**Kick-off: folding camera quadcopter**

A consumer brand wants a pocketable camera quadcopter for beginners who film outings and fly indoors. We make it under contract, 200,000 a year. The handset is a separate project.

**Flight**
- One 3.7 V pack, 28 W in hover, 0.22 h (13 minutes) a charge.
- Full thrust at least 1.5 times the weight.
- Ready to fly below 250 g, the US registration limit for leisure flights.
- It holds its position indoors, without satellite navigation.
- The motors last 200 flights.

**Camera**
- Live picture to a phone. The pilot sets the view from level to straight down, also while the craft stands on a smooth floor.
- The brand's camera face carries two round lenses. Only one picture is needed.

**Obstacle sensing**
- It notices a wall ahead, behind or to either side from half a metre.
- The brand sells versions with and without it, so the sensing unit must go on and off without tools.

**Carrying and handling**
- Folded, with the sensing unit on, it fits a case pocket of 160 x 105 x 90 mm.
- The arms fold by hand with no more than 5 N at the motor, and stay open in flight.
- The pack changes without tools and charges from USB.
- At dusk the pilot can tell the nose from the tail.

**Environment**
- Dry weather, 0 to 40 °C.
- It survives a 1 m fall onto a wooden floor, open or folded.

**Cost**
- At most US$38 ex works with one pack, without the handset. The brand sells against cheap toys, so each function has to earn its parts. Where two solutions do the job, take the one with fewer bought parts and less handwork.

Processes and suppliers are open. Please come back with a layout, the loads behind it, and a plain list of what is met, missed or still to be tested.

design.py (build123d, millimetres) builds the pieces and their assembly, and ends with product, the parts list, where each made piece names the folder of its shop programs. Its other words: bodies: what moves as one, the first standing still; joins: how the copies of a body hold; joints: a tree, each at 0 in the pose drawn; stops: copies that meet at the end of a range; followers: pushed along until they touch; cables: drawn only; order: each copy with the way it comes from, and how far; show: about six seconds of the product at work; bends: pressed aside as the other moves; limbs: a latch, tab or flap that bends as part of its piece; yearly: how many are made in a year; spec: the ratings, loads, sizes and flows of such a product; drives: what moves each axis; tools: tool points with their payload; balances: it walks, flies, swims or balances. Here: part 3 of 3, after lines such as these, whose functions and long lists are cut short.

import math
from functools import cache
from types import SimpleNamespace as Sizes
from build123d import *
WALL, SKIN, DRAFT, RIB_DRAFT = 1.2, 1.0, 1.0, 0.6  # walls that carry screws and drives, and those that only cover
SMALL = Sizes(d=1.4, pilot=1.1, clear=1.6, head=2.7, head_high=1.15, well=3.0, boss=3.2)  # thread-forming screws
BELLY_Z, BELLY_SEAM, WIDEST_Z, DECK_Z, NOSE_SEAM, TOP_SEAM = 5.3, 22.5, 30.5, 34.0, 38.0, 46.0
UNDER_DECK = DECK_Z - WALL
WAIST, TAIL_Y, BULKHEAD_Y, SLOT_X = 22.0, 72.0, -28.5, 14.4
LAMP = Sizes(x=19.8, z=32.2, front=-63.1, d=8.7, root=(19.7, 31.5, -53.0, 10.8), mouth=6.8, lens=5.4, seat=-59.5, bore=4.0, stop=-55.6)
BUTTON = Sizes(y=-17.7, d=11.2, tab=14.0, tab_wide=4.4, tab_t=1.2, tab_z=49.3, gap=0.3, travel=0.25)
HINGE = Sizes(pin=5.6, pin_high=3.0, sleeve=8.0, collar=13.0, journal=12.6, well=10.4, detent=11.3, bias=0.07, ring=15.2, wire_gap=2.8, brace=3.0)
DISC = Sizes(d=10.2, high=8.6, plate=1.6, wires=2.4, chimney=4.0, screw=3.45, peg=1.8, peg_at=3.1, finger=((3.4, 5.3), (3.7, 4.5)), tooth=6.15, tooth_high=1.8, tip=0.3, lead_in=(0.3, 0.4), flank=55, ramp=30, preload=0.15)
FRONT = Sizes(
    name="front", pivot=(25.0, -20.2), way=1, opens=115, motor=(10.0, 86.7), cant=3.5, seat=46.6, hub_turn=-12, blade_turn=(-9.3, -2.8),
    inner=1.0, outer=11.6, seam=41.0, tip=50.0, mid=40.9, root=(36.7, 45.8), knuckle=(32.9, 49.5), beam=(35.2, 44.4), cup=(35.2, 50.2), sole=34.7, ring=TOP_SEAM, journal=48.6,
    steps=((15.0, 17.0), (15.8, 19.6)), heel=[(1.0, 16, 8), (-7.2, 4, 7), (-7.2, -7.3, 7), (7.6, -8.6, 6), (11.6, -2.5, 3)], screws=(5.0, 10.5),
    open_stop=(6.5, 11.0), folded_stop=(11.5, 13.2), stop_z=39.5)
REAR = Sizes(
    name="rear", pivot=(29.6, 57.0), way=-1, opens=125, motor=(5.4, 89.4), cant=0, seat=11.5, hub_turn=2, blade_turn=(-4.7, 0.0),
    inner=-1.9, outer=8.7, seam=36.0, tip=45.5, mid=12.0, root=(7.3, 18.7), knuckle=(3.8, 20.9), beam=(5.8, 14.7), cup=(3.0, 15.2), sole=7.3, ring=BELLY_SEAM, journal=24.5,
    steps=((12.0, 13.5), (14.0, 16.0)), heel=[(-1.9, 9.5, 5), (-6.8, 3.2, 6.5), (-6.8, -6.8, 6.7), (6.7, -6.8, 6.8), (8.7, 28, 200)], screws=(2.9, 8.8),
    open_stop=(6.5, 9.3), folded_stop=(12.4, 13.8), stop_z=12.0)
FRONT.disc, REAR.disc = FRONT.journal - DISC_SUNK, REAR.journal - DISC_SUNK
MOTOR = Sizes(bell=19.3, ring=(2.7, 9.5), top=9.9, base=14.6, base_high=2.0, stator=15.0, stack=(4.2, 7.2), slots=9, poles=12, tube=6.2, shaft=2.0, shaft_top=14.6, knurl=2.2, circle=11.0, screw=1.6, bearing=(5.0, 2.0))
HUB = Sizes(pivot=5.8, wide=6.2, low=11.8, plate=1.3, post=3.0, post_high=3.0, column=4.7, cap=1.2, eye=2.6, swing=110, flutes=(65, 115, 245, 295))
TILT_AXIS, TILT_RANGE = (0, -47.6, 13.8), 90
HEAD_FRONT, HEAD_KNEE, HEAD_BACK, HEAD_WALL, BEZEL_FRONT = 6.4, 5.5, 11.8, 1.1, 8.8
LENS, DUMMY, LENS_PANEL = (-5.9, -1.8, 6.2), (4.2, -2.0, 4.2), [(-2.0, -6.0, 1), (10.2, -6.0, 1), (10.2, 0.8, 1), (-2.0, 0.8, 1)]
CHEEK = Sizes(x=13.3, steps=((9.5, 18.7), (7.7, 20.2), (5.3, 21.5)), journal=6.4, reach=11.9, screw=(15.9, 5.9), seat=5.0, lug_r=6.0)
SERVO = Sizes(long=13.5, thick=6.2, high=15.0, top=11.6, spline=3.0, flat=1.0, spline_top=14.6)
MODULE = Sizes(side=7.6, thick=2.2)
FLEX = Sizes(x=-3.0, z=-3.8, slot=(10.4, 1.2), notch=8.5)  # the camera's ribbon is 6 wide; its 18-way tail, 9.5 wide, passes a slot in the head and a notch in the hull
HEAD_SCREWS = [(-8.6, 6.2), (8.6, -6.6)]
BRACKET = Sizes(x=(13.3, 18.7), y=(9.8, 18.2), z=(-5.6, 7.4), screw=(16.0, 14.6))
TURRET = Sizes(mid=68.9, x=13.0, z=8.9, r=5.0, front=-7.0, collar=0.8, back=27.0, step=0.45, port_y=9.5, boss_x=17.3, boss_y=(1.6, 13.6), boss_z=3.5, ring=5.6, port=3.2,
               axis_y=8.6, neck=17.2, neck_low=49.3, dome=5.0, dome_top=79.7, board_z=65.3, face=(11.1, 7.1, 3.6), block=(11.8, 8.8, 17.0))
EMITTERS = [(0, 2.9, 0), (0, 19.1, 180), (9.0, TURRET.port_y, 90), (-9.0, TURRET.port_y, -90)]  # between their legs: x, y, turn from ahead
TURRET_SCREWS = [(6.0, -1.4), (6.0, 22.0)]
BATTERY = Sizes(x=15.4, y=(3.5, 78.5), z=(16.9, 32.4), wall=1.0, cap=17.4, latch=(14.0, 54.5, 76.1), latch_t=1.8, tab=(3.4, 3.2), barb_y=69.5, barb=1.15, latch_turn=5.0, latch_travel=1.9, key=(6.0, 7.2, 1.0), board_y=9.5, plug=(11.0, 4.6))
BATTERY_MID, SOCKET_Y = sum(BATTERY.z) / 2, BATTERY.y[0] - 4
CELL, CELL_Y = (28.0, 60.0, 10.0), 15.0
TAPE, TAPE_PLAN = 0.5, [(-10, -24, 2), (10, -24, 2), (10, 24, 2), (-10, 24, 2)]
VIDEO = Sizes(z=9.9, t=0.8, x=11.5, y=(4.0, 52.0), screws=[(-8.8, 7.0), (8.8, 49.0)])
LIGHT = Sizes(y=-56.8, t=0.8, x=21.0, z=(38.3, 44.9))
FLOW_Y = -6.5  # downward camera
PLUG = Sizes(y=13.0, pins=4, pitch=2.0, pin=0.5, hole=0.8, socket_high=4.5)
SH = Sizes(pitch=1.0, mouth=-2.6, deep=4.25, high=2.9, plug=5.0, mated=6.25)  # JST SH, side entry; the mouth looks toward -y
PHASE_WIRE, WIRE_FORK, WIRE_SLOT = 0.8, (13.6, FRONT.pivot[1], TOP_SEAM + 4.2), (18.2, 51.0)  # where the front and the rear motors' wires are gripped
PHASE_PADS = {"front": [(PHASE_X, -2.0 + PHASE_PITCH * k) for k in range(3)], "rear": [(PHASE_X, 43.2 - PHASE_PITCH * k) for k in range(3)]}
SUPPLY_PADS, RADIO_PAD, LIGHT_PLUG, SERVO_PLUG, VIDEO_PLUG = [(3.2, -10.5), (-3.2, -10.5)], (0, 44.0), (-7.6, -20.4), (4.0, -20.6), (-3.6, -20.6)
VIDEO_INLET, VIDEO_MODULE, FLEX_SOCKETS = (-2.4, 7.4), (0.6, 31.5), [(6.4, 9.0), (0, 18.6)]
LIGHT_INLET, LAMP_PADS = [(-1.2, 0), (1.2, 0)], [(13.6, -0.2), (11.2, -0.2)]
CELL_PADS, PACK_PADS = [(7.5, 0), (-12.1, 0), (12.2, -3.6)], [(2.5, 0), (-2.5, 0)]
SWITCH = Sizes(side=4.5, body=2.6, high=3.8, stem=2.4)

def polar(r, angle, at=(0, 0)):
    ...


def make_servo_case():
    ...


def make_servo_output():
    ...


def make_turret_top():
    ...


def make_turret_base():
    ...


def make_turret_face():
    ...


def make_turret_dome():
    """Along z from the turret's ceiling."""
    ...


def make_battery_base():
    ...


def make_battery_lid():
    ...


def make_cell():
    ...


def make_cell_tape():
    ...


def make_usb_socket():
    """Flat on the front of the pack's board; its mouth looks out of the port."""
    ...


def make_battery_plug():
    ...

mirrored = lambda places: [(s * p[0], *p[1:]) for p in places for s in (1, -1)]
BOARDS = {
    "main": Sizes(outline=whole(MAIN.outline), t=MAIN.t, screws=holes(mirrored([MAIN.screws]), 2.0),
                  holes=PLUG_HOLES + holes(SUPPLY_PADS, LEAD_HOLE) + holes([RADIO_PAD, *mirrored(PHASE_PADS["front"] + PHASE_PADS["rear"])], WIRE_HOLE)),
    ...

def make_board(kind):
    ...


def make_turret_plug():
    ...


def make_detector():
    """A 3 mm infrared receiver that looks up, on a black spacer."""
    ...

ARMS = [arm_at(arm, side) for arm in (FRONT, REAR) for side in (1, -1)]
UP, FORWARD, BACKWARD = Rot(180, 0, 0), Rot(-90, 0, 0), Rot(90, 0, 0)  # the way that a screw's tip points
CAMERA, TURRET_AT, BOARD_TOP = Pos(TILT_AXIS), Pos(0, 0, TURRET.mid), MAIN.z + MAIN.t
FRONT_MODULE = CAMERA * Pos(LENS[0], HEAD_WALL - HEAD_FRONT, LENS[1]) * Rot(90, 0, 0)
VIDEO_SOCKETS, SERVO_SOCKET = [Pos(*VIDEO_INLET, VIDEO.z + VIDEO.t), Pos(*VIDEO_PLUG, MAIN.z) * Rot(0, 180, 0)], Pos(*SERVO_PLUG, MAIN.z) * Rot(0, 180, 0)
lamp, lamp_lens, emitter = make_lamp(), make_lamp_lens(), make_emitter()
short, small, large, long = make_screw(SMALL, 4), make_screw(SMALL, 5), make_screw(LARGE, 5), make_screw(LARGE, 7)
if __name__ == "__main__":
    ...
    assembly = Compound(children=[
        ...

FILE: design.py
        CAMERA * make_servo_case(),  # Servo case-1
        CAMERA * make_servo_output(),  # Servo output-1
        *[CAMERA * Pos(x, 1.1, z) * FORWARD * small for x, z in HEAD_SCREWS],  # Camera screw
        *[CAMERA * Pos(x, -CHEEK.seat, z) * BACKWARD * small for x, z in mirrored([CHEEK.screw])],  # Camera screw
        *[CAMERA * Pos(x, y, BRACKET.z[1] - WALL) * UP * small for x, y in mirrored([BRACKET.screw])],  # Camera screw
        TURRET_AT * make_turret_base(),  # Turret base-1
        TURRET_AT * make_turret_top(),  # Turret top-1
        TURRET_AT * make_turret_face(),  # Turret face-1
        Pos(0, TURRET.axis_y, TURRET.mid + TURRET.z - TURRET.step - WALL) * make_turret_dome(),  # Turret dome-1
        Pos(0, 0, TURRET.board_z) * make_board("turret"),  # Turret board-1
        Pos(0, PLUG.y, TURRET.board_z) * make_turret_plug(),  # Turret plug-1
        *[Pos(x, y, TURRET.board_z + 0.8) * Rot(0, 0, turn) * emitter for x, y, turn in EMITTERS],  # Emitter
        Pos(0, TURRET.axis_y, TURRET.board_z + 0.8) * make_detector(),  # Detector-1
        *[Pos(x, y, TURRET.board_z - 1.1) * UP * small for x, y in mirrored(TURRET_SCREWS)],  # Turret screw
        Pos() * make_battery_base(),  # Battery base-1
        Pos() * make_battery_lid(),  # Battery lid-1
        Pos(0, CELL_Y + CELL[1] / 2, BATTERY.z[0] + BATTERY.wall) * make_cell_tape(),  # Cell tape-1
        Pos(0, CELL_Y, BATTERY.z[0] + BATTERY.wall + TAPE) * make_cell(),  # Cell-1
        Pos(0, BATTERY.board_y + 0.8, BATTERY_MID) * Rot(90, 0, 0) * make_board("battery"),  # Battery board-1
        Pos(0, BATTERY.y[0], BATTERY_MID) * make_battery_plug(),  # Battery plug-1
        Pos(0, BATTERY.board_y, BATTERY_MID) * make_usb_socket(),  # USB socket-1
    ])


# ---- The product
BODY_GREY, DARK_GREY, GUNMETAL, FROSTED = "#4b4d51 paint", "#353638 plastic", "#504d48 paint", "#a9aaa5 plastic"
made = lambda name, material, finish: {name: {"folder": name.lower().replace(" ", "_"), "material": material, "finish": finish}}
MOTOR_NAME = "brushless outrunner motor 1503, 4000 rpm/V, 3.7 V 5 A"
SERVO_NAME, MODULE_NAME, SWITCH_NAME = "micro servo 1.7 g, 4.2 V, 7 mN m", "camera module 720p with JPEG encoder, lens and flex, 2.8 V", "tactile switch 4.5 x 4.5 x 3.8, 2.5 N, 12 V 50 mA"
ARM_PIECES = [f"{a.name.capitalize()} {part}" for a in ARMS for part in ("root", "beam", "cover")]

pieces = {
    **made("Hull", "ABS", BODY_GREY), **made("Top shell", "ABS", BODY_GREY), **made("Belly cover", "ABS", DARK_GREY), **made("Nose band", "ABS", "#3b3c3e plastic"),
    **made("Left eye lens", "PC", FROSTED), **made("Right eye lens", "PC", FROSTED), **made("Lamp lens", "PC", "clear"), **made("Power button", "ABS", BODY_GREY),
    **{name: piece for n in ARM_PIECES for name, piece in made(n, "ABS", DARK_GREY).items()},
    "Hinge disc": {"folder": "hinge_disc", "material": "acetal (POM)", "finish": "white plastic", "flexible": True},  # only its two fingers flex
    **made("Hub", "PA6", DARK_GREY), **made("Hub cap", "PA6", DARK_GREY), **made("Blade A", "PA6", "#424345 plastic"), **made("Blade B", "PA6", "#424345 plastic"),
    **made("Camera bracket", "ABS", DARK_GREY), **made("Left cheek", "ABS", GUNMETAL), **made("Right cheek", "ABS", GUNMETAL), **made("Camera front", "ABS", GUNMETAL), **made("Camera rear", "ABS", GUNMETAL),
    **made("Camera bezel", "ABS", "#b4b3b0 paint"), **made("Camera window", "acrylic", "#2c2c2e plastic"), **made("Dummy lens", "acrylic", "#4d5a4c plastic"),
    **made("Turret base", "ABS", DARK_GREY), **made("Turret top", "ABS", DARK_GREY), **made("Turret face", "PC", "#3b3c3e plastic"), **made("Turret dome", "PC", "#2e2f31 plastic"),
    **made("Battery base", "PC-ABS V0", DARK_GREY), **made("Battery lid", "PC-ABS V0", DARK_GREY), **made("Cell tape", "foam", "white plastic"), **made("Barometer foam", "foam", "black plastic"),
    **{name: piece for kind in BOARDS for name, piece in made(f"{kind.capitalize()} board", "FR4", "green plastic").items()},
    "Motor stator": {"bought": MOTOR_NAME, "material": "aluminium", "finish": "#26272a paint", "grams": 2.5,
                     "threads": [{"male": False, "d": MOTOR.screw, "pitch": 0.35, "from": [*polar(MOTOR.circle / 2, a), 0], "to": [*polar(MOTOR.circle / 2, a), MOTOR.base_high]} for a in (90, 210, 330)]},
    "Motor winding": {"bought": MOTOR_NAME, "material": "copper", "finish": "copper", "grams": 1.4},
    "Motor bearing": {"bought": MOTOR_NAME, "material": "steel", "finish": "steel", "grams": 0.15},
    "Motor rotor": {"bought": MOTOR_NAME, "material": "aluminium", "finish": "#1c1c1e paint", "grams": 0.9},
    "Motor ring": {"bought": MOTOR_NAME, "material": "steel", "finish": "stainless steel", "grams": 2.9},
    "Servo case": {"bought": SERVO_NAME, "material": "plastic", "finish": "black plastic", "grams": 1.6},
    "Servo output": {"bought": SERVO_NAME, "material": "plastic", "finish": "white plastic", "grams": 0.1},
    "Camera module": {"bought": MODULE_NAME, "material": "plastic", "finish": "black plastic", "grams": 0.4},
    "Camera lens": {"bought": MODULE_NAME, "material": "glass", "finish": "#3f4f96 plastic", "grams": 0.1},
    "Power switch": {"bought": SWITCH_NAME, "material": "plastic", "finish": "steel", "grams": 0.1},
    "Switch stem": {"bought": SWITCH_NAME, "material": "plastic", "finish": "black plastic", "grams": 0.02},
    "Lamp": {"bought": "LED 3", "finish": "clear"},
    "Flow camera": {"bought": "optical flow camera with its own processor and SPI flex, 3.3 V 0.07 W", "material": "plastic", "finish": "black plastic", "grams": 0.5},
    "Detector": {"bought": "infrared receiver 38 kHz, 3 mm round, 3.3 V, on a spacer", "material": "plastic", "finish": "black plastic", "grams": 0.15},
    "Emitter": {"bought": "infrared LED 3 mm, 940 nm, bent legs, 0.01 W", "material": "plastic", "finish": "#1e2030 plastic", "grams": 0.1},  # the mean of its bursts of 60 mA; dome and face are dark but pass infrared
    "Turret plug": {"bought": "board-to-board connector, stacking pin header 1 x 4, 2 mm pitch, 1 A", "material": "plastic", "finish": "black plastic", "grams": 0.5},
    "Turret socket": {"bought": "board-to-board connector, pin socket 1 x 4, 2 mm pitch, 1 A", "material": "plastic", "finish": "black plastic", "grams": 0.15},
    **{f"{name} {half}": {"bought": f"JST SH connector, {kind}, {pins} ways, keyed, 1 A", "material": "plastic", "finish": "white plastic", "grams": 0.06}
       for name, pins in (("Video", 4), ("Servo", 3)) for half, kind in (("socket", "side-entry header"), ("plug", "crimp housing"))},
    "Battery socket": {"bought": "two-blade battery connector, male, flanged, 20 A", "material": "plastic", "finish": "black plastic", "grams": 0.8},
    "Battery plug": {"bought": "two-blade battery connector, female, for boards, 20 A", "material": "plastic", "finish": "black plastic", "grams": 0.6},
    "USB socket": {"bought": "micro-USB socket, type B, for boards, 5 V 1 A", "material": "steel", "finish": "stainless steel", "grams": 0.4},
    "Cell": {"bought": "lithium polymer cell 102860, 3.7 V 2000 mAh 10C, with thermistor", "material": "aluminium", "finish": "aluminium", "grams": 31},
    **{f"{name} screw": {"bought": "TAPPING 1.7x5"} for name in ("Shell", "Belly", "Main board", "Arm")}, "Knuckle screw": {"bought": "TAPPING 1.7x7"},
    "Disc screw": {"bought": "TAPPING 1.4x5"}, "Camera screw": {"bought": "TAPPING 1.4x5", "finish": "blackened steel"}, "Turret screw": {"bought": "TAPPING 1.4x5"}, "Board screw": {"bought": "TAPPING 1.4x4"},

    "Motor screw": {"bought": "ISO7045 M1.6x3"},  # with a thread-locking patch
    "Blade screw": {"bought": "countersunk thread-forming screw 1.4 x 5", "material": "steel", "finish": "blackened steel", "grams": 0.06, "threads": [{"male": True, "d": SMALL.d, "pitch": -0.5, "from": [0, 0, -0.6], "to": [0, 0, -5]}]},
}

xyz = lambda v: [round(c, 3) for c in v]
named = lambda name, *numbers: [f"{name}-{n}" for n in numbers]
run = lambda name, k, each=1: named(name, *range(k * each + 1, (k + 1) * each + 1))
step = lambda put, way=None, travel=0: {"put": put if isinstance(put, list) else [put], **({"from": xyz(way), "travel": travel} if way else {})}
ABOVE, BELOW, AHEAD, BEHIND = (0, 0, 1), (0, 0, -1), (0, -1, 0), (0, 1, 0)
HEAD_PARTS = ["Camera front-1", "Camera rear-1", "Camera bezel-1", "Camera window-1", "Dummy lens-1", "Camera module-1", "Camera lens-1", "Servo case-1", *named("Camera screw", 1, 2)]
BATTERY_PARTS = ["Battery base-1", "Battery lid-1", "Cell tape-1", "Cell-1", "Battery board-1", "Battery plug-1", "USB socket-1"]
bodies = {"frame": ["Hull-1"], "camera": HEAD_PARTS, "battery": BATTERY_PARTS, "switch": ["Switch stem-1"]}
# A blade has room for its whole swing once the other blade is moved aside, and a rear arm is opened or a front rotor turns that blade away from the body
BLADES_APART, ARM_CLEAR, ROTOR_CLEAR = 35, 50, (35, 215)
joints, stops, drives, joins, bends, cables, arm_groups, propellers = [], [], [], [], [], [], [], []


def cable(d, finish, *points):
    """Points are (body, place, direction)."""
    cables.append({"d": d, "finish": finish, "through": [[body, xyz(at), xyz(Vector(way).normalized())] for body, at, way in points]})


for k, a in enumerate(ARMS):
    arm, title, limb, spinner = a.arm, a.name.capitalize(), f"{a.name} arm", f"{a.name} rotor"
    root, beam, cover = (f"{title} {part}-1" for part in ("root", "beam", "cover"))
    disc_copy, stator_copy, rotor_copy, hub_copy, cap_copy = (f"{name}-{k + 1}" for name in ("Hinge disc", "Motor stator", "Motor rotor", "Hub", "Hub cap"))
    blades = run("Blade B" if a.hand > 0 else "Blade A", k // 2, 2)
    fixed, turning = [stator_copy, *run("Motor winding", k), *run("Motor bearing", k, 2)], [rotor_copy, *run("Motor ring", k)]
    upper, lower = ("Top shell-1", "Hull-1") if arm is FRONT else ("Hull-1", "Belly cover-1")
    axis = Plane(a.seat).z_dir
    bodies[limb] = [root, beam, cover, disc_copy, *fixed, *run("Arm screw", k, 2), *run("Knuckle screw", k), *run("Disc screw", k, 2), *run("Motor screw", k, 3)]
    bodies[spinner] = [*turning, hub_copy, cap_copy, *run("Blade screw", k, 2)]
    legs_away = {f"front {a.name.split()[1]} arm": FRONT.opens}
    # A rotor turns all round once its arm is open; folded, its blades lie against the body
    joints += [
        {"name": limb, "type": "hinge", "on": "frame", "moves": limb, "at": xyz(a.at(0, 0, arm.mid)), "axis": [0, 0, -a.hand], "range": [0, arm.opens], "holds_by": [disc_copy, upper], **({"after": legs_away} if arm is REAR else {})},
        {"name": spinner, "type": "hinge", "on": limb, "moves": spinner, "at": xyz((a.seat * Pos(0, 0, MOTOR.stack[1])).position), "axis": xyz(axis * -a.hand)}]
    stops += [{"joint": limb, "at": end, "between": [cover, lower]} for end in (0, arm.opens)]
    drives.append({"joint": spinner, "by": [stator_copy, rotor_copy], "rated": 0.006, "peak": 0.011, "speed": 14800 * 6})
    joins.append([hub_copy, rotor_copy, "press"])  # on the shaft's knurled end
    bends.append([disc_copy, upper])
    a.radial = {f"{a.name} {which} blade": round(way * 90 + arm.hub_turn - turn, 1) for which, way, turn in zip(("outer", "inner"), (1, -1), arm.blade_turn)}
    for (name, radial), blade, place in zip(a.radial.items(), blades, a.blades):
        bodies[name] = [blade]
        ends = [round(radial + s * HUB.swing, 1) for s in (-1, 1)]
        clear = {spinner: -ROTOR_CLEAR[radial < 0]} if arm is FRONT else {limb: ARM_CLEAR}
        clear |= {n: math.copysign(BLADES_APART, r) for n, r in a.radial.items() if n != name}
        joints.append({"name": name, "type": "hinge", "on": spinner, "moves": name, "at": xyz(place.position), "axis": xyz(axis * a.hand), "range": ends, "after": clear, "holds_by": "load"})
        stops += [{"joint": name, "at": end, "between": [blade, hub_copy]} for end in ends]
    propeller = [step(blades[1], axis, 12), step(blades[0], axis, 12), step(cap_copy, axis, 5), step(run("Blade screw", k, 2), axis, 8)]
    # The hub is pressed on while the cup is open, with an anvil under the shaft's end, so that the bearings carry none of the force
    arm_groups.append({"group": limb, "steps": [
        step(beam), step(fixed + turning, axis, 12), step(run("Motor screw", k, 3), -axis, 15), step(hub_copy, axis, 8), step(cover, BELOW, 15), step(root, ABOVE, 15),
        step(run("Arm screw", k, 2) + run("Knuckle screw", k), BELOW, 20), step(disc_copy, ABOVE, 10), step(run("Disc screw", k, 2), ABOVE, 14), *(propeller if arm is REAR else [])]})
    propellers += propeller if arm is FRONT else []

    # Three phase wires: out of the stator, through the cup's floor, along the beam, up through the disc, over its fingers, through the hull's grip, to the main board
    inward, along = Vector(-a.side, 0, 0), Vector(0, -arm.way, 0)
    for n, (colour, (x, y)) in enumerate(zip(("red", "black", "blue"), PHASE_PADS[arm.name])):
        shift, level = (n - 1) * 0.85, arm.beam[0] + 2.3 + n * 0.85
        on_seat = lambda y, z: (a.seat * Pos(a.hand * shift, y, z)).position
        eye, over = polar(0.5, 180 + 120 * (1 - n)), arm.disc + DISC.high + 0.65
        points = [(limb, on_seat(-6.2, 2.75), along), (limb, on_seat(-8.5, 0), -axis), (limb, a.at(arm.inner + 2.4, arm.motor[1] - 14, level), along), (limb, a.at(arm.inner + 2.4, arm.seam - 4, level), along),
                  (limb, a.at(arm.inner + 2.2, 20, arm.mid - 0.5 + shift), along), (limb, a.at(-0.9, 8.5, arm.mid - 0.8 + shift), along + inward * 0.3),
                  (limb, a.at(-1.55 + shift, 3.2 + shift / 2, arm.disc - 3.7), along - inward * 0.45), (limb, a.at(*eye, arm.disc - SKIN), ABOVE), (limb, a.at(*eye, arm.disc + 2 * DISC.plate), ABOVE),
                  ("frame", a.at(*eye, over - 3), ABOVE), ("frame", a.at(-3.4, shift, over), inward), ("frame", a.at(-HINGE.ring / 2, shift, over), inward)]
        if arm is FRONT:
            fork_x, fork_y, fork_z = WIRE_FORK
            points += [("frame", (a.side * fork_x, fork_y, fork_z + shift), inward), ("frame", (a.side * 9.5, fork_y + 5, fork_z + shift), BEHIND)]
        else:
            slot = (a.side * WIRE_SLOT[0], WIRE_SLOT[1] + shift)
            points += [("frame", (*slot, UNDER_DECK - 1), ABOVE), ("frame", (*slot, DECK_Z + 2), ABOVE), ("frame", (a.side * 17, 48 + shift, BOARD_TOP + 4), (-a.side * 0.3, -1, 0.2))]
        cable(PHASE_WIRE, f"{colour} rubber", *points, ("frame", (a.side * x, y, BOARD_TOP), BELOW))

joints += [
    {"name": "camera tilt", "type": "hinge", "on": "frame", "moves": "camera", "at": list(TILT_AXIS), "axis": [1, 0, 0], "range": [0, TILT_RANGE]},
    {"name": "battery", "type": "slide", "on": "frame", "moves": "battery", "at": [0, TAIL_Y, BATTERY_MID], "axis": [0, 1, 0], "range": [0, 70], "comes_out": True, "after": {"battery latch": BATTERY.latch_turn}, "holds_by": ["Battery lid-1", "Hull-1"]},
    {"name": "switch", "type": "slide", "on": "frame", "moves": "switch", "at": [0, BUTTON.y, BOARD_TOP + SWITCH.high], "axis": [0, 0, -1], "range": [0, BUTTON.travel]}]
stops += [{"joint": "battery", "at": 0, "between": ["Battery lid-1", "Hull-1"]}]
drives.append({"joint": "camera tilt", "by": ["Servo output-1", "Servo case-1"], "rated": 0.005, "peak": 0.007, "speed": 60})
joins += [
    *([f"{side} eye lens-1", "Nose band-1", "glue"] for side in ("Left", "Right")), *([lens, "Hull-1", "glue"] for lens in named("Lamp lens", 1, 2)), *([lamp, "Hull-1", "glue"] for lamp in named("Lamp", 1, 2)),
    ["Power switch-1", "Main board-1", "solder"], ["Turret socket-1", "Main board-1", "solder"], ["Barometer foam-1", "Main board-1", "glue"], ["Flow camera-1", "Belly cover-1", "glue"],
    ["Video socket-1", "Video board-1", "solder"], ["Video socket-2", "Main board-1", "solder"], ["Servo socket-1", "Main board-1", "solder"],
    *([f"{name} plug-{n}", f"{name} socket-{n}", "press"] for name, n in (("Video", 1), ("Video", 2), ("Servo", 1))),
    ["Camera lens-1", "Camera module-1", "glue"],  # locked by the module's maker once it is focused
    ["Camera module-1", "Camera front-1", "glue"], ["Camera window-1", "Camera front-1", "glue"], ["Camera bezel-1", "Camera front-1", "glue"], ["Dummy lens-1", "Camera front-1", "glue"],
    *([part, "Turret board-1", "solder"] for part in ("Turret plug-1", "Detector-1", *named("Emitter", 1, 2, 3, 4))), ["Turret dome-1", "Turret top-1", "glue"], ["Turret base-1", "Top shell-1", "snap"],
    ["Battery lid-1", "Battery base-1", "weld"],  # ultrasonic, on the base's energy director
    ["Cell tape-1", "Battery base-1", "glue"], ["Cell-1", "Cell tape-1", "glue"], ["Battery plug-1", "Battery board-1", "solder"], ["USB socket-1", "Battery board-1", "solder"]]

# Flight: hover at 6,300 rpm, 5.7 mN m and 2.7 A a motor, for 13 minutes; full throttle at 8,500 rpm, 10.4 mN m and 4.7 A would lift 3.5 N in all, and lifts 3.05 N under the current cap.
# Supply. CELL: 3.7 V, 9 A in hover and 16 A at most, which the processor reads across a shunt and holds by the throttles, through its protection board, the blade connector and two 18 AWG leads to the main board's master switch.
# Charging: out of the craft, from 5 V 0.5 A at the pack's USB socket, by a switching charger on the protection board that heeds the cell's thermistor.
# VBAT: all that lies behind that switch; the power button closes it and the processor holds it, so that nothing draws current when the craft is off.
# +4V2: stepped up from VBAT, 1 A, whatever the cell's sag, for servo and video board. +3V3: 0.3 A, switched with VBAT, for processor, sensors, radio, drive controllers and turret, which work down to 2.7 V.
# Each motor: three half bridges of 5 A on VBAT and a controller of its own on the main board, three 26 AWG wires; sensorless, no brake and no encoder.
# Tilt servo: +4V2 and a pulse from the processor, one three-core lead. Eyes and lamps: VBAT, switched by the processor, two wires to the light board and two to each lamp.
# Video board: +4V2 and a serial line, one four-core lead, 0.4 A; the forward camera and the flow camera each have a flex and a port of their own. Turret: the four-pin plug. Two wire antennas.
# Stop: on the handset's stop command the processor sets all throttles to zero; on the power button it opens the master switch. Pulling the battery cuts CELL.
# The motors' and the battery's wires carry more than a plug that passes a hinge would; they are soldered into the main board from above, by colour, before the roof goes on.
POLES, VIDEO_TOP, LIGHT_BACK, LIGHT_MID = ("red", "black", "white"), VIDEO.z + VIDEO.t, LIGHT.y + LIGHT.t, sum(LIGHT.z) / 2
for (x, y), colour in zip(SUPPLY_PADS, POLES):
    cable(1.6, f"{colour} rubber", ("frame", (x, BATTERY.y[0] - 7, BATTERY_MID), AHEAD), ("frame", (x, y, UNDER_DECK - 1), ABOVE), ("frame", (x, y, BOARD_TOP), ABOVE))
for (x, z), colour, d in zip(CELL_PADS, POLES, (1.4, 1.4, 0.6)):
    cable(d, f"{colour} rubber", ("battery", (x * 0.9, CELL_Y, BATTERY_MID + z * 0.8), AHEAD), ("battery", (x, BATTERY.board_y + 0.8, BATTERY_MID + z), AHEAD))
for (inlet, _), (pad_x, pad_z), shift, colour in zip(LIGHT_INLET, LAMP_PADS[::-1], (-0.5, 0.5), POLES):
    x, y = LIGHT_PLUG
    cable(0.7, f"{colour} rubber", ("frame", (inlet, LIGHT_BACK, LIGHT_MID), BEHIND), ("frame", (x + shift, y - 8, BOARD_TOP + 7), BEHIND), ("frame", (x + shift, y, BOARD_TOP), BELOW))
    for s in (1, -1):
        x = s * (LAMP.x + 2.5 * shift)
        cable(0.7, f"{colour} rubber", ("frame", (x, LAMP.stop + 4, LAMP.z), BEHIND), ("frame", (x, LAMP.stop + 7.5, 37), ABOVE), ("frame", (s * pad_x, LIGHT_BACK, LIGHT_MID + pad_z), AHEAD))
in_head = lambda x, y, z: ("camera", Vector(TILT_AXIS) + (x, y, z))
lead_end = lambda socket: (socket * Pos(0, SH.mouth + SH.deep - SH.mated, SH.high / 2)).position
# The ribbon lies in a fold behind the bulkhead, which lets it be plugged in with the belly still 30 mm off
cable(0.3, "orange plastic", (*in_head(LENS[0], HEAD_WALL + MODULE.thick - HEAD_FRONT, FLEX.z - 0.6), BEHIND), (*in_head(FLEX.x, HEAD_BACK - 3, FLEX.z), BEHIND), (*in_head(FLEX.x, HEAD_BACK, FLEX.z), BEHIND),
      ("frame", (FLEX.x, -32.6, 19), ABOVE), ("frame", (FLEX.x, BULKHEAD_Y + 0.5, 25), BEHIND), ("frame", (FLEX.x, -13, 25), BEHIND), ("frame", (FLEX.x, -10.5, 22.5), BELOW), ("frame", (FLEX.x, -13, 20), AHEAD),
      ("frame", (FLEX.x, -23, 20), AHEAD), ("frame", (FLEX.x, -25.5, 17.5), BELOW), ("frame", (FLEX.x, -23, 15), BEHIND), ("frame", (0, VIDEO_INLET[1] + 1, VIDEO_TOP + SH.high + 0.8), BEHIND),
      ("frame", (0, FLEX_SOCKETS[1][1] - 2.5, VIDEO_TOP + 0.6), BEHIND), ("frame", (*FLEX_SOCKETS[1], VIDEO_TOP + 0.3), BEHIND))
cable(1.0, "black rubber", (*in_head(SERVO.top - SERVO.high, 1.5, 0), (-1, 0, 0)), (*in_head(-7.5, HEAD_BACK - 2, 0.4), BEHIND), (*in_head(-7.5, HEAD_BACK, 0.4), BEHIND), ("frame", (-7.3, -32.6, 20), ABOVE),
      ("frame", (-7.2, BULKHEAD_Y + 0.5, 25.5), BEHIND), ("frame", (-6.4, -19, UNDER_DECK - 1), ABOVE), ("frame", (-5.5, -24, DECK_Z + 1.6), AHEAD), ("frame", (-1, -34, DECK_Z + 2.5), (1, 0, 0)), ("frame", lead_end(SERVO_SOCKET), BEHIND))
cable(0.3, "orange plastic", ("frame", (2.0, FLOW_Y + MODULE.side / 2, BELLY_Z + SKIN + 3.1), BEHIND), ("frame", (4.6, 2.2, VIDEO_TOP + 0.6), (0.4, 1, 0)), ("frame", (*FLEX_SOCKETS[0], VIDEO_TOP + 0.3), BEHIND))
cable(1.2, "grey rubber", ("frame", lead_end(VIDEO_SOCKETS[0]), AHEAD), ("frame", (3.6, -12, 13), AHEAD), ("frame", (3.6, -17, 18), ABOVE), ("frame", (3.6, -17, UNDER_DECK - 1.5), ABOVE),
      ("frame", (4.0, -22, DECK_Z + 2), AHEAD), ("frame", (0.2, -30, DECK_Z + 4.2), (-1, 0, 0.2)), ("frame", lead_end(VIDEO_SOCKETS[1]), BEHIND))
cable(0.8, "white rubber", ("frame", (*RADIO_PAD, BOARD_TOP), ABOVE), ("frame", (0, 52, 48), BEHIND), ("frame", (0, 68, 47), BEHIND))
cable(0.8, "white rubber", ("frame", (6, VIDEO_MODULE[1] + 5, VIDEO_TOP), ABOVE), ("frame", (5.5, 46, 14), BEHIND), ("frame", (0, 68, 9), BEHIND))

# All that brings a lead from below goes on before the main board, and the roof last, so that every plug and solder joint is made from above in the open bay
order = [
    step("Hull-1"), step(named("Lamp", 1, 2), AHEAD, 15), step(named("Lamp lens", 1, 2), AHEAD, 6),
    {"group": "nose", "steps": [step("Nose band-1"), step(["Left eye lens-1", "Right eye lens-1"], BEHIND, 6), step("Light board-1", BEHIND, 4), step(named("Board screw", 1, 2), BEHIND, 6)]}, step("@nose", ABOVE, 15),
    {"group": "camera face", "steps": [step("Camera front-1"), step(["Camera module-1", "Camera lens-1"], BEHIND, 10), step("Camera window-1", AHEAD, 4), step("Dummy lens-1", AHEAD, 4), step("Camera bezel-1", AHEAD, 5)]},
    {"group": "camera", "steps": [
        step("Camera rear-1"), step(["Servo case-1", "Servo output-1"], AHEAD, 15), step("@camera face", AHEAD, 8), step(named("Camera screw", 1, 2), BEHIND, 20),
        step("Camera bracket-1", BEHIND, 25), step("Left cheek-1", (1, 0, 0), 10), step("Right cheek-1", (-1, 0, 0), 10), step(named("Camera screw", 3, 4), AHEAD, 12)]},
    step("@camera", BELOW, 15), step(named("Camera screw", 5, 6), BELOW, 25),
    *arm_groups[2:], step("@rear left arm", BELOW, 35), step("@rear right arm", BELOW, 35),
    {"group": "video", "steps": [step("Video board-1"), step("Video socket-1", ABOVE, 4), step("Video plug-1", AHEAD, 6)]},
    {"group": "belly", "steps": [step("Belly cover-1"), step("Flow camera-1", ABOVE, 25), step("@video", ABOVE, 20), step(named("Board screw", 4, 5), ABOVE, 20), step("Battery socket-1", ABOVE, 10)]},
    step("@belly", BELOW, 30), step(named("Belly screw", 1, 2, 3, 4), BELOW, 25),
    {"group": "electronics", "steps": [
        step("Main board-1"), step(["Video socket-2", "Servo socket-1"], BELOW, 4), step(["Power switch-1", "Switch stem-1"], ABOVE, 5), step(["Turret socket-1", "Barometer foam-1"], ABOVE, 6)]},
    step("@electronics", ABOVE, 12), step(named("Main board screw", 1, 2), ABOVE, 10), step(["Video plug-2", "Servo plug-1"], AHEAD, 6),
    *arm_groups[:2], step("@front left arm", ABOVE, 55), step("@front right arm", ABOVE, 55),
    {"group": "roof", "steps": [step("Top shell-1"), step("Power button-1", BELOW, 20), step("Board screw-3", BELOW, 20)]}, step("@roof", ABOVE, 25), step(named("Shell screw", 1, 2, 3, 4), BELOW, 45), *propellers,
    {"group": "turret board", "steps": [step("Turret board-1"), step("Turret plug-1", BELOW, 5), step(["Detector-1", *named("Emitter", 1, 2, 3, 4)], ABOVE, 5)]},
    {"group": "turret lid", "steps": [step("Turret top-1"), step("Turret dome-1", ABOVE, 4)]},
    {"group": "turret", "steps": [step("Turret base-1"), step("Turret face-1", ABOVE, 10), step("@turret board", ABOVE, 35), step("@turret lid", ABOVE, 14), step(named("Turret screw", 1, 2, 3, 4), BELOW, 12)]}, step("@turret", ABOVE, 18),
    {"group": "battery board", "steps": [step("Battery board-1"), step("Battery plug-1", AHEAD, 4), step("USB socket-1", AHEAD, 4)]},
    {"group": "battery", "steps": [step("Battery base-1"), step("Cell tape-1", ABOVE, 12), step("Cell-1", ABOVE, 12), step("@battery board", ABOVE, 10), step("Battery lid-1", ABOVE, 10)]}, step("@battery", BEHIND, 80)]

spin = lambda turns: {f"{a.name} rotor": 360 * turns for a in ARMS}
product = {
    "name": "Folding camera quadcopter",
    "yearly": 200000,
    "pieces": pieces,
    "bodies": bodies,
    "joins": joins,
    "joints": joints,
    "stops": stops,
    "bends": bends,
    "limbs": [
        {"name": "battery latch", "of": "Battery lid-1", "box": [[-BATTERY.latch[0] / 2 - 0.4, BATTERY.latch[1], BATTERY.z[1] - BATTERY.latch_t - 0.1], [BATTERY.latch[0] / 2 + 0.4, BATTERY.latch[2] + 0.4, BATTERY.z[1] + BATTERY.tab[1] + 0.5]],
         "at": [0, BATTERY.latch[1], BATTERY.z[1] - BATTERY.latch_t / 2], "axis": [-1, 0, 0], "range": [0, BATTERY.latch_turn]},
        {"name": "power button", "of": "Power button-1", "box": [[-7, BUTTON.y - BUTTON.tab + 2.5, 44], [7, BUTTON.y + 7, 58]], "at": [0, BUTTON.y - BUTTON.tab + 2.5, BUTTON.tab_z + BUTTON.tab_t / 2], "axis": [-1, 0, 0], "range": [0, round(math.degrees((BUTTON.gap + BUTTON.travel) / (BUTTON.tab - 2.5 + SWITCH.stem / 2)), 2)]}],
    "followers": [{"joint": "switch", "between": ["Switch stem-1", "power button"], "toward": -1}],
    "drives": drives,
    "tools": [{"on": "Camera lens-1", "at": xyz((FRONT_MODULE * Pos(0, 0, 2.1)).position), "payload_kg": 0}],
    "balances": True,
    "cables": cables,
    "order": order,
    "show": [
        {"move": {f"{a.name} arm": FRONT.opens for a in ARMS[:2]}, "seconds": 1},
        {"move": {f"{a.name} arm": REAR.opens for a in ARMS[2:]}, "seconds": 1},
        {"move": {name: angle for a in ARMS for name, angle in a.radial.items()}, "light": True, "seconds": 0.8},
        {"move": {**spin(2), "camera tilt": TILT_RANGE}, "seconds": 3, "steady": True}],
    "spec": {"size": [None, 140, None], "grams": 174, "volts": 3.7, "watts": 28, "run_hours": 0.22},
}
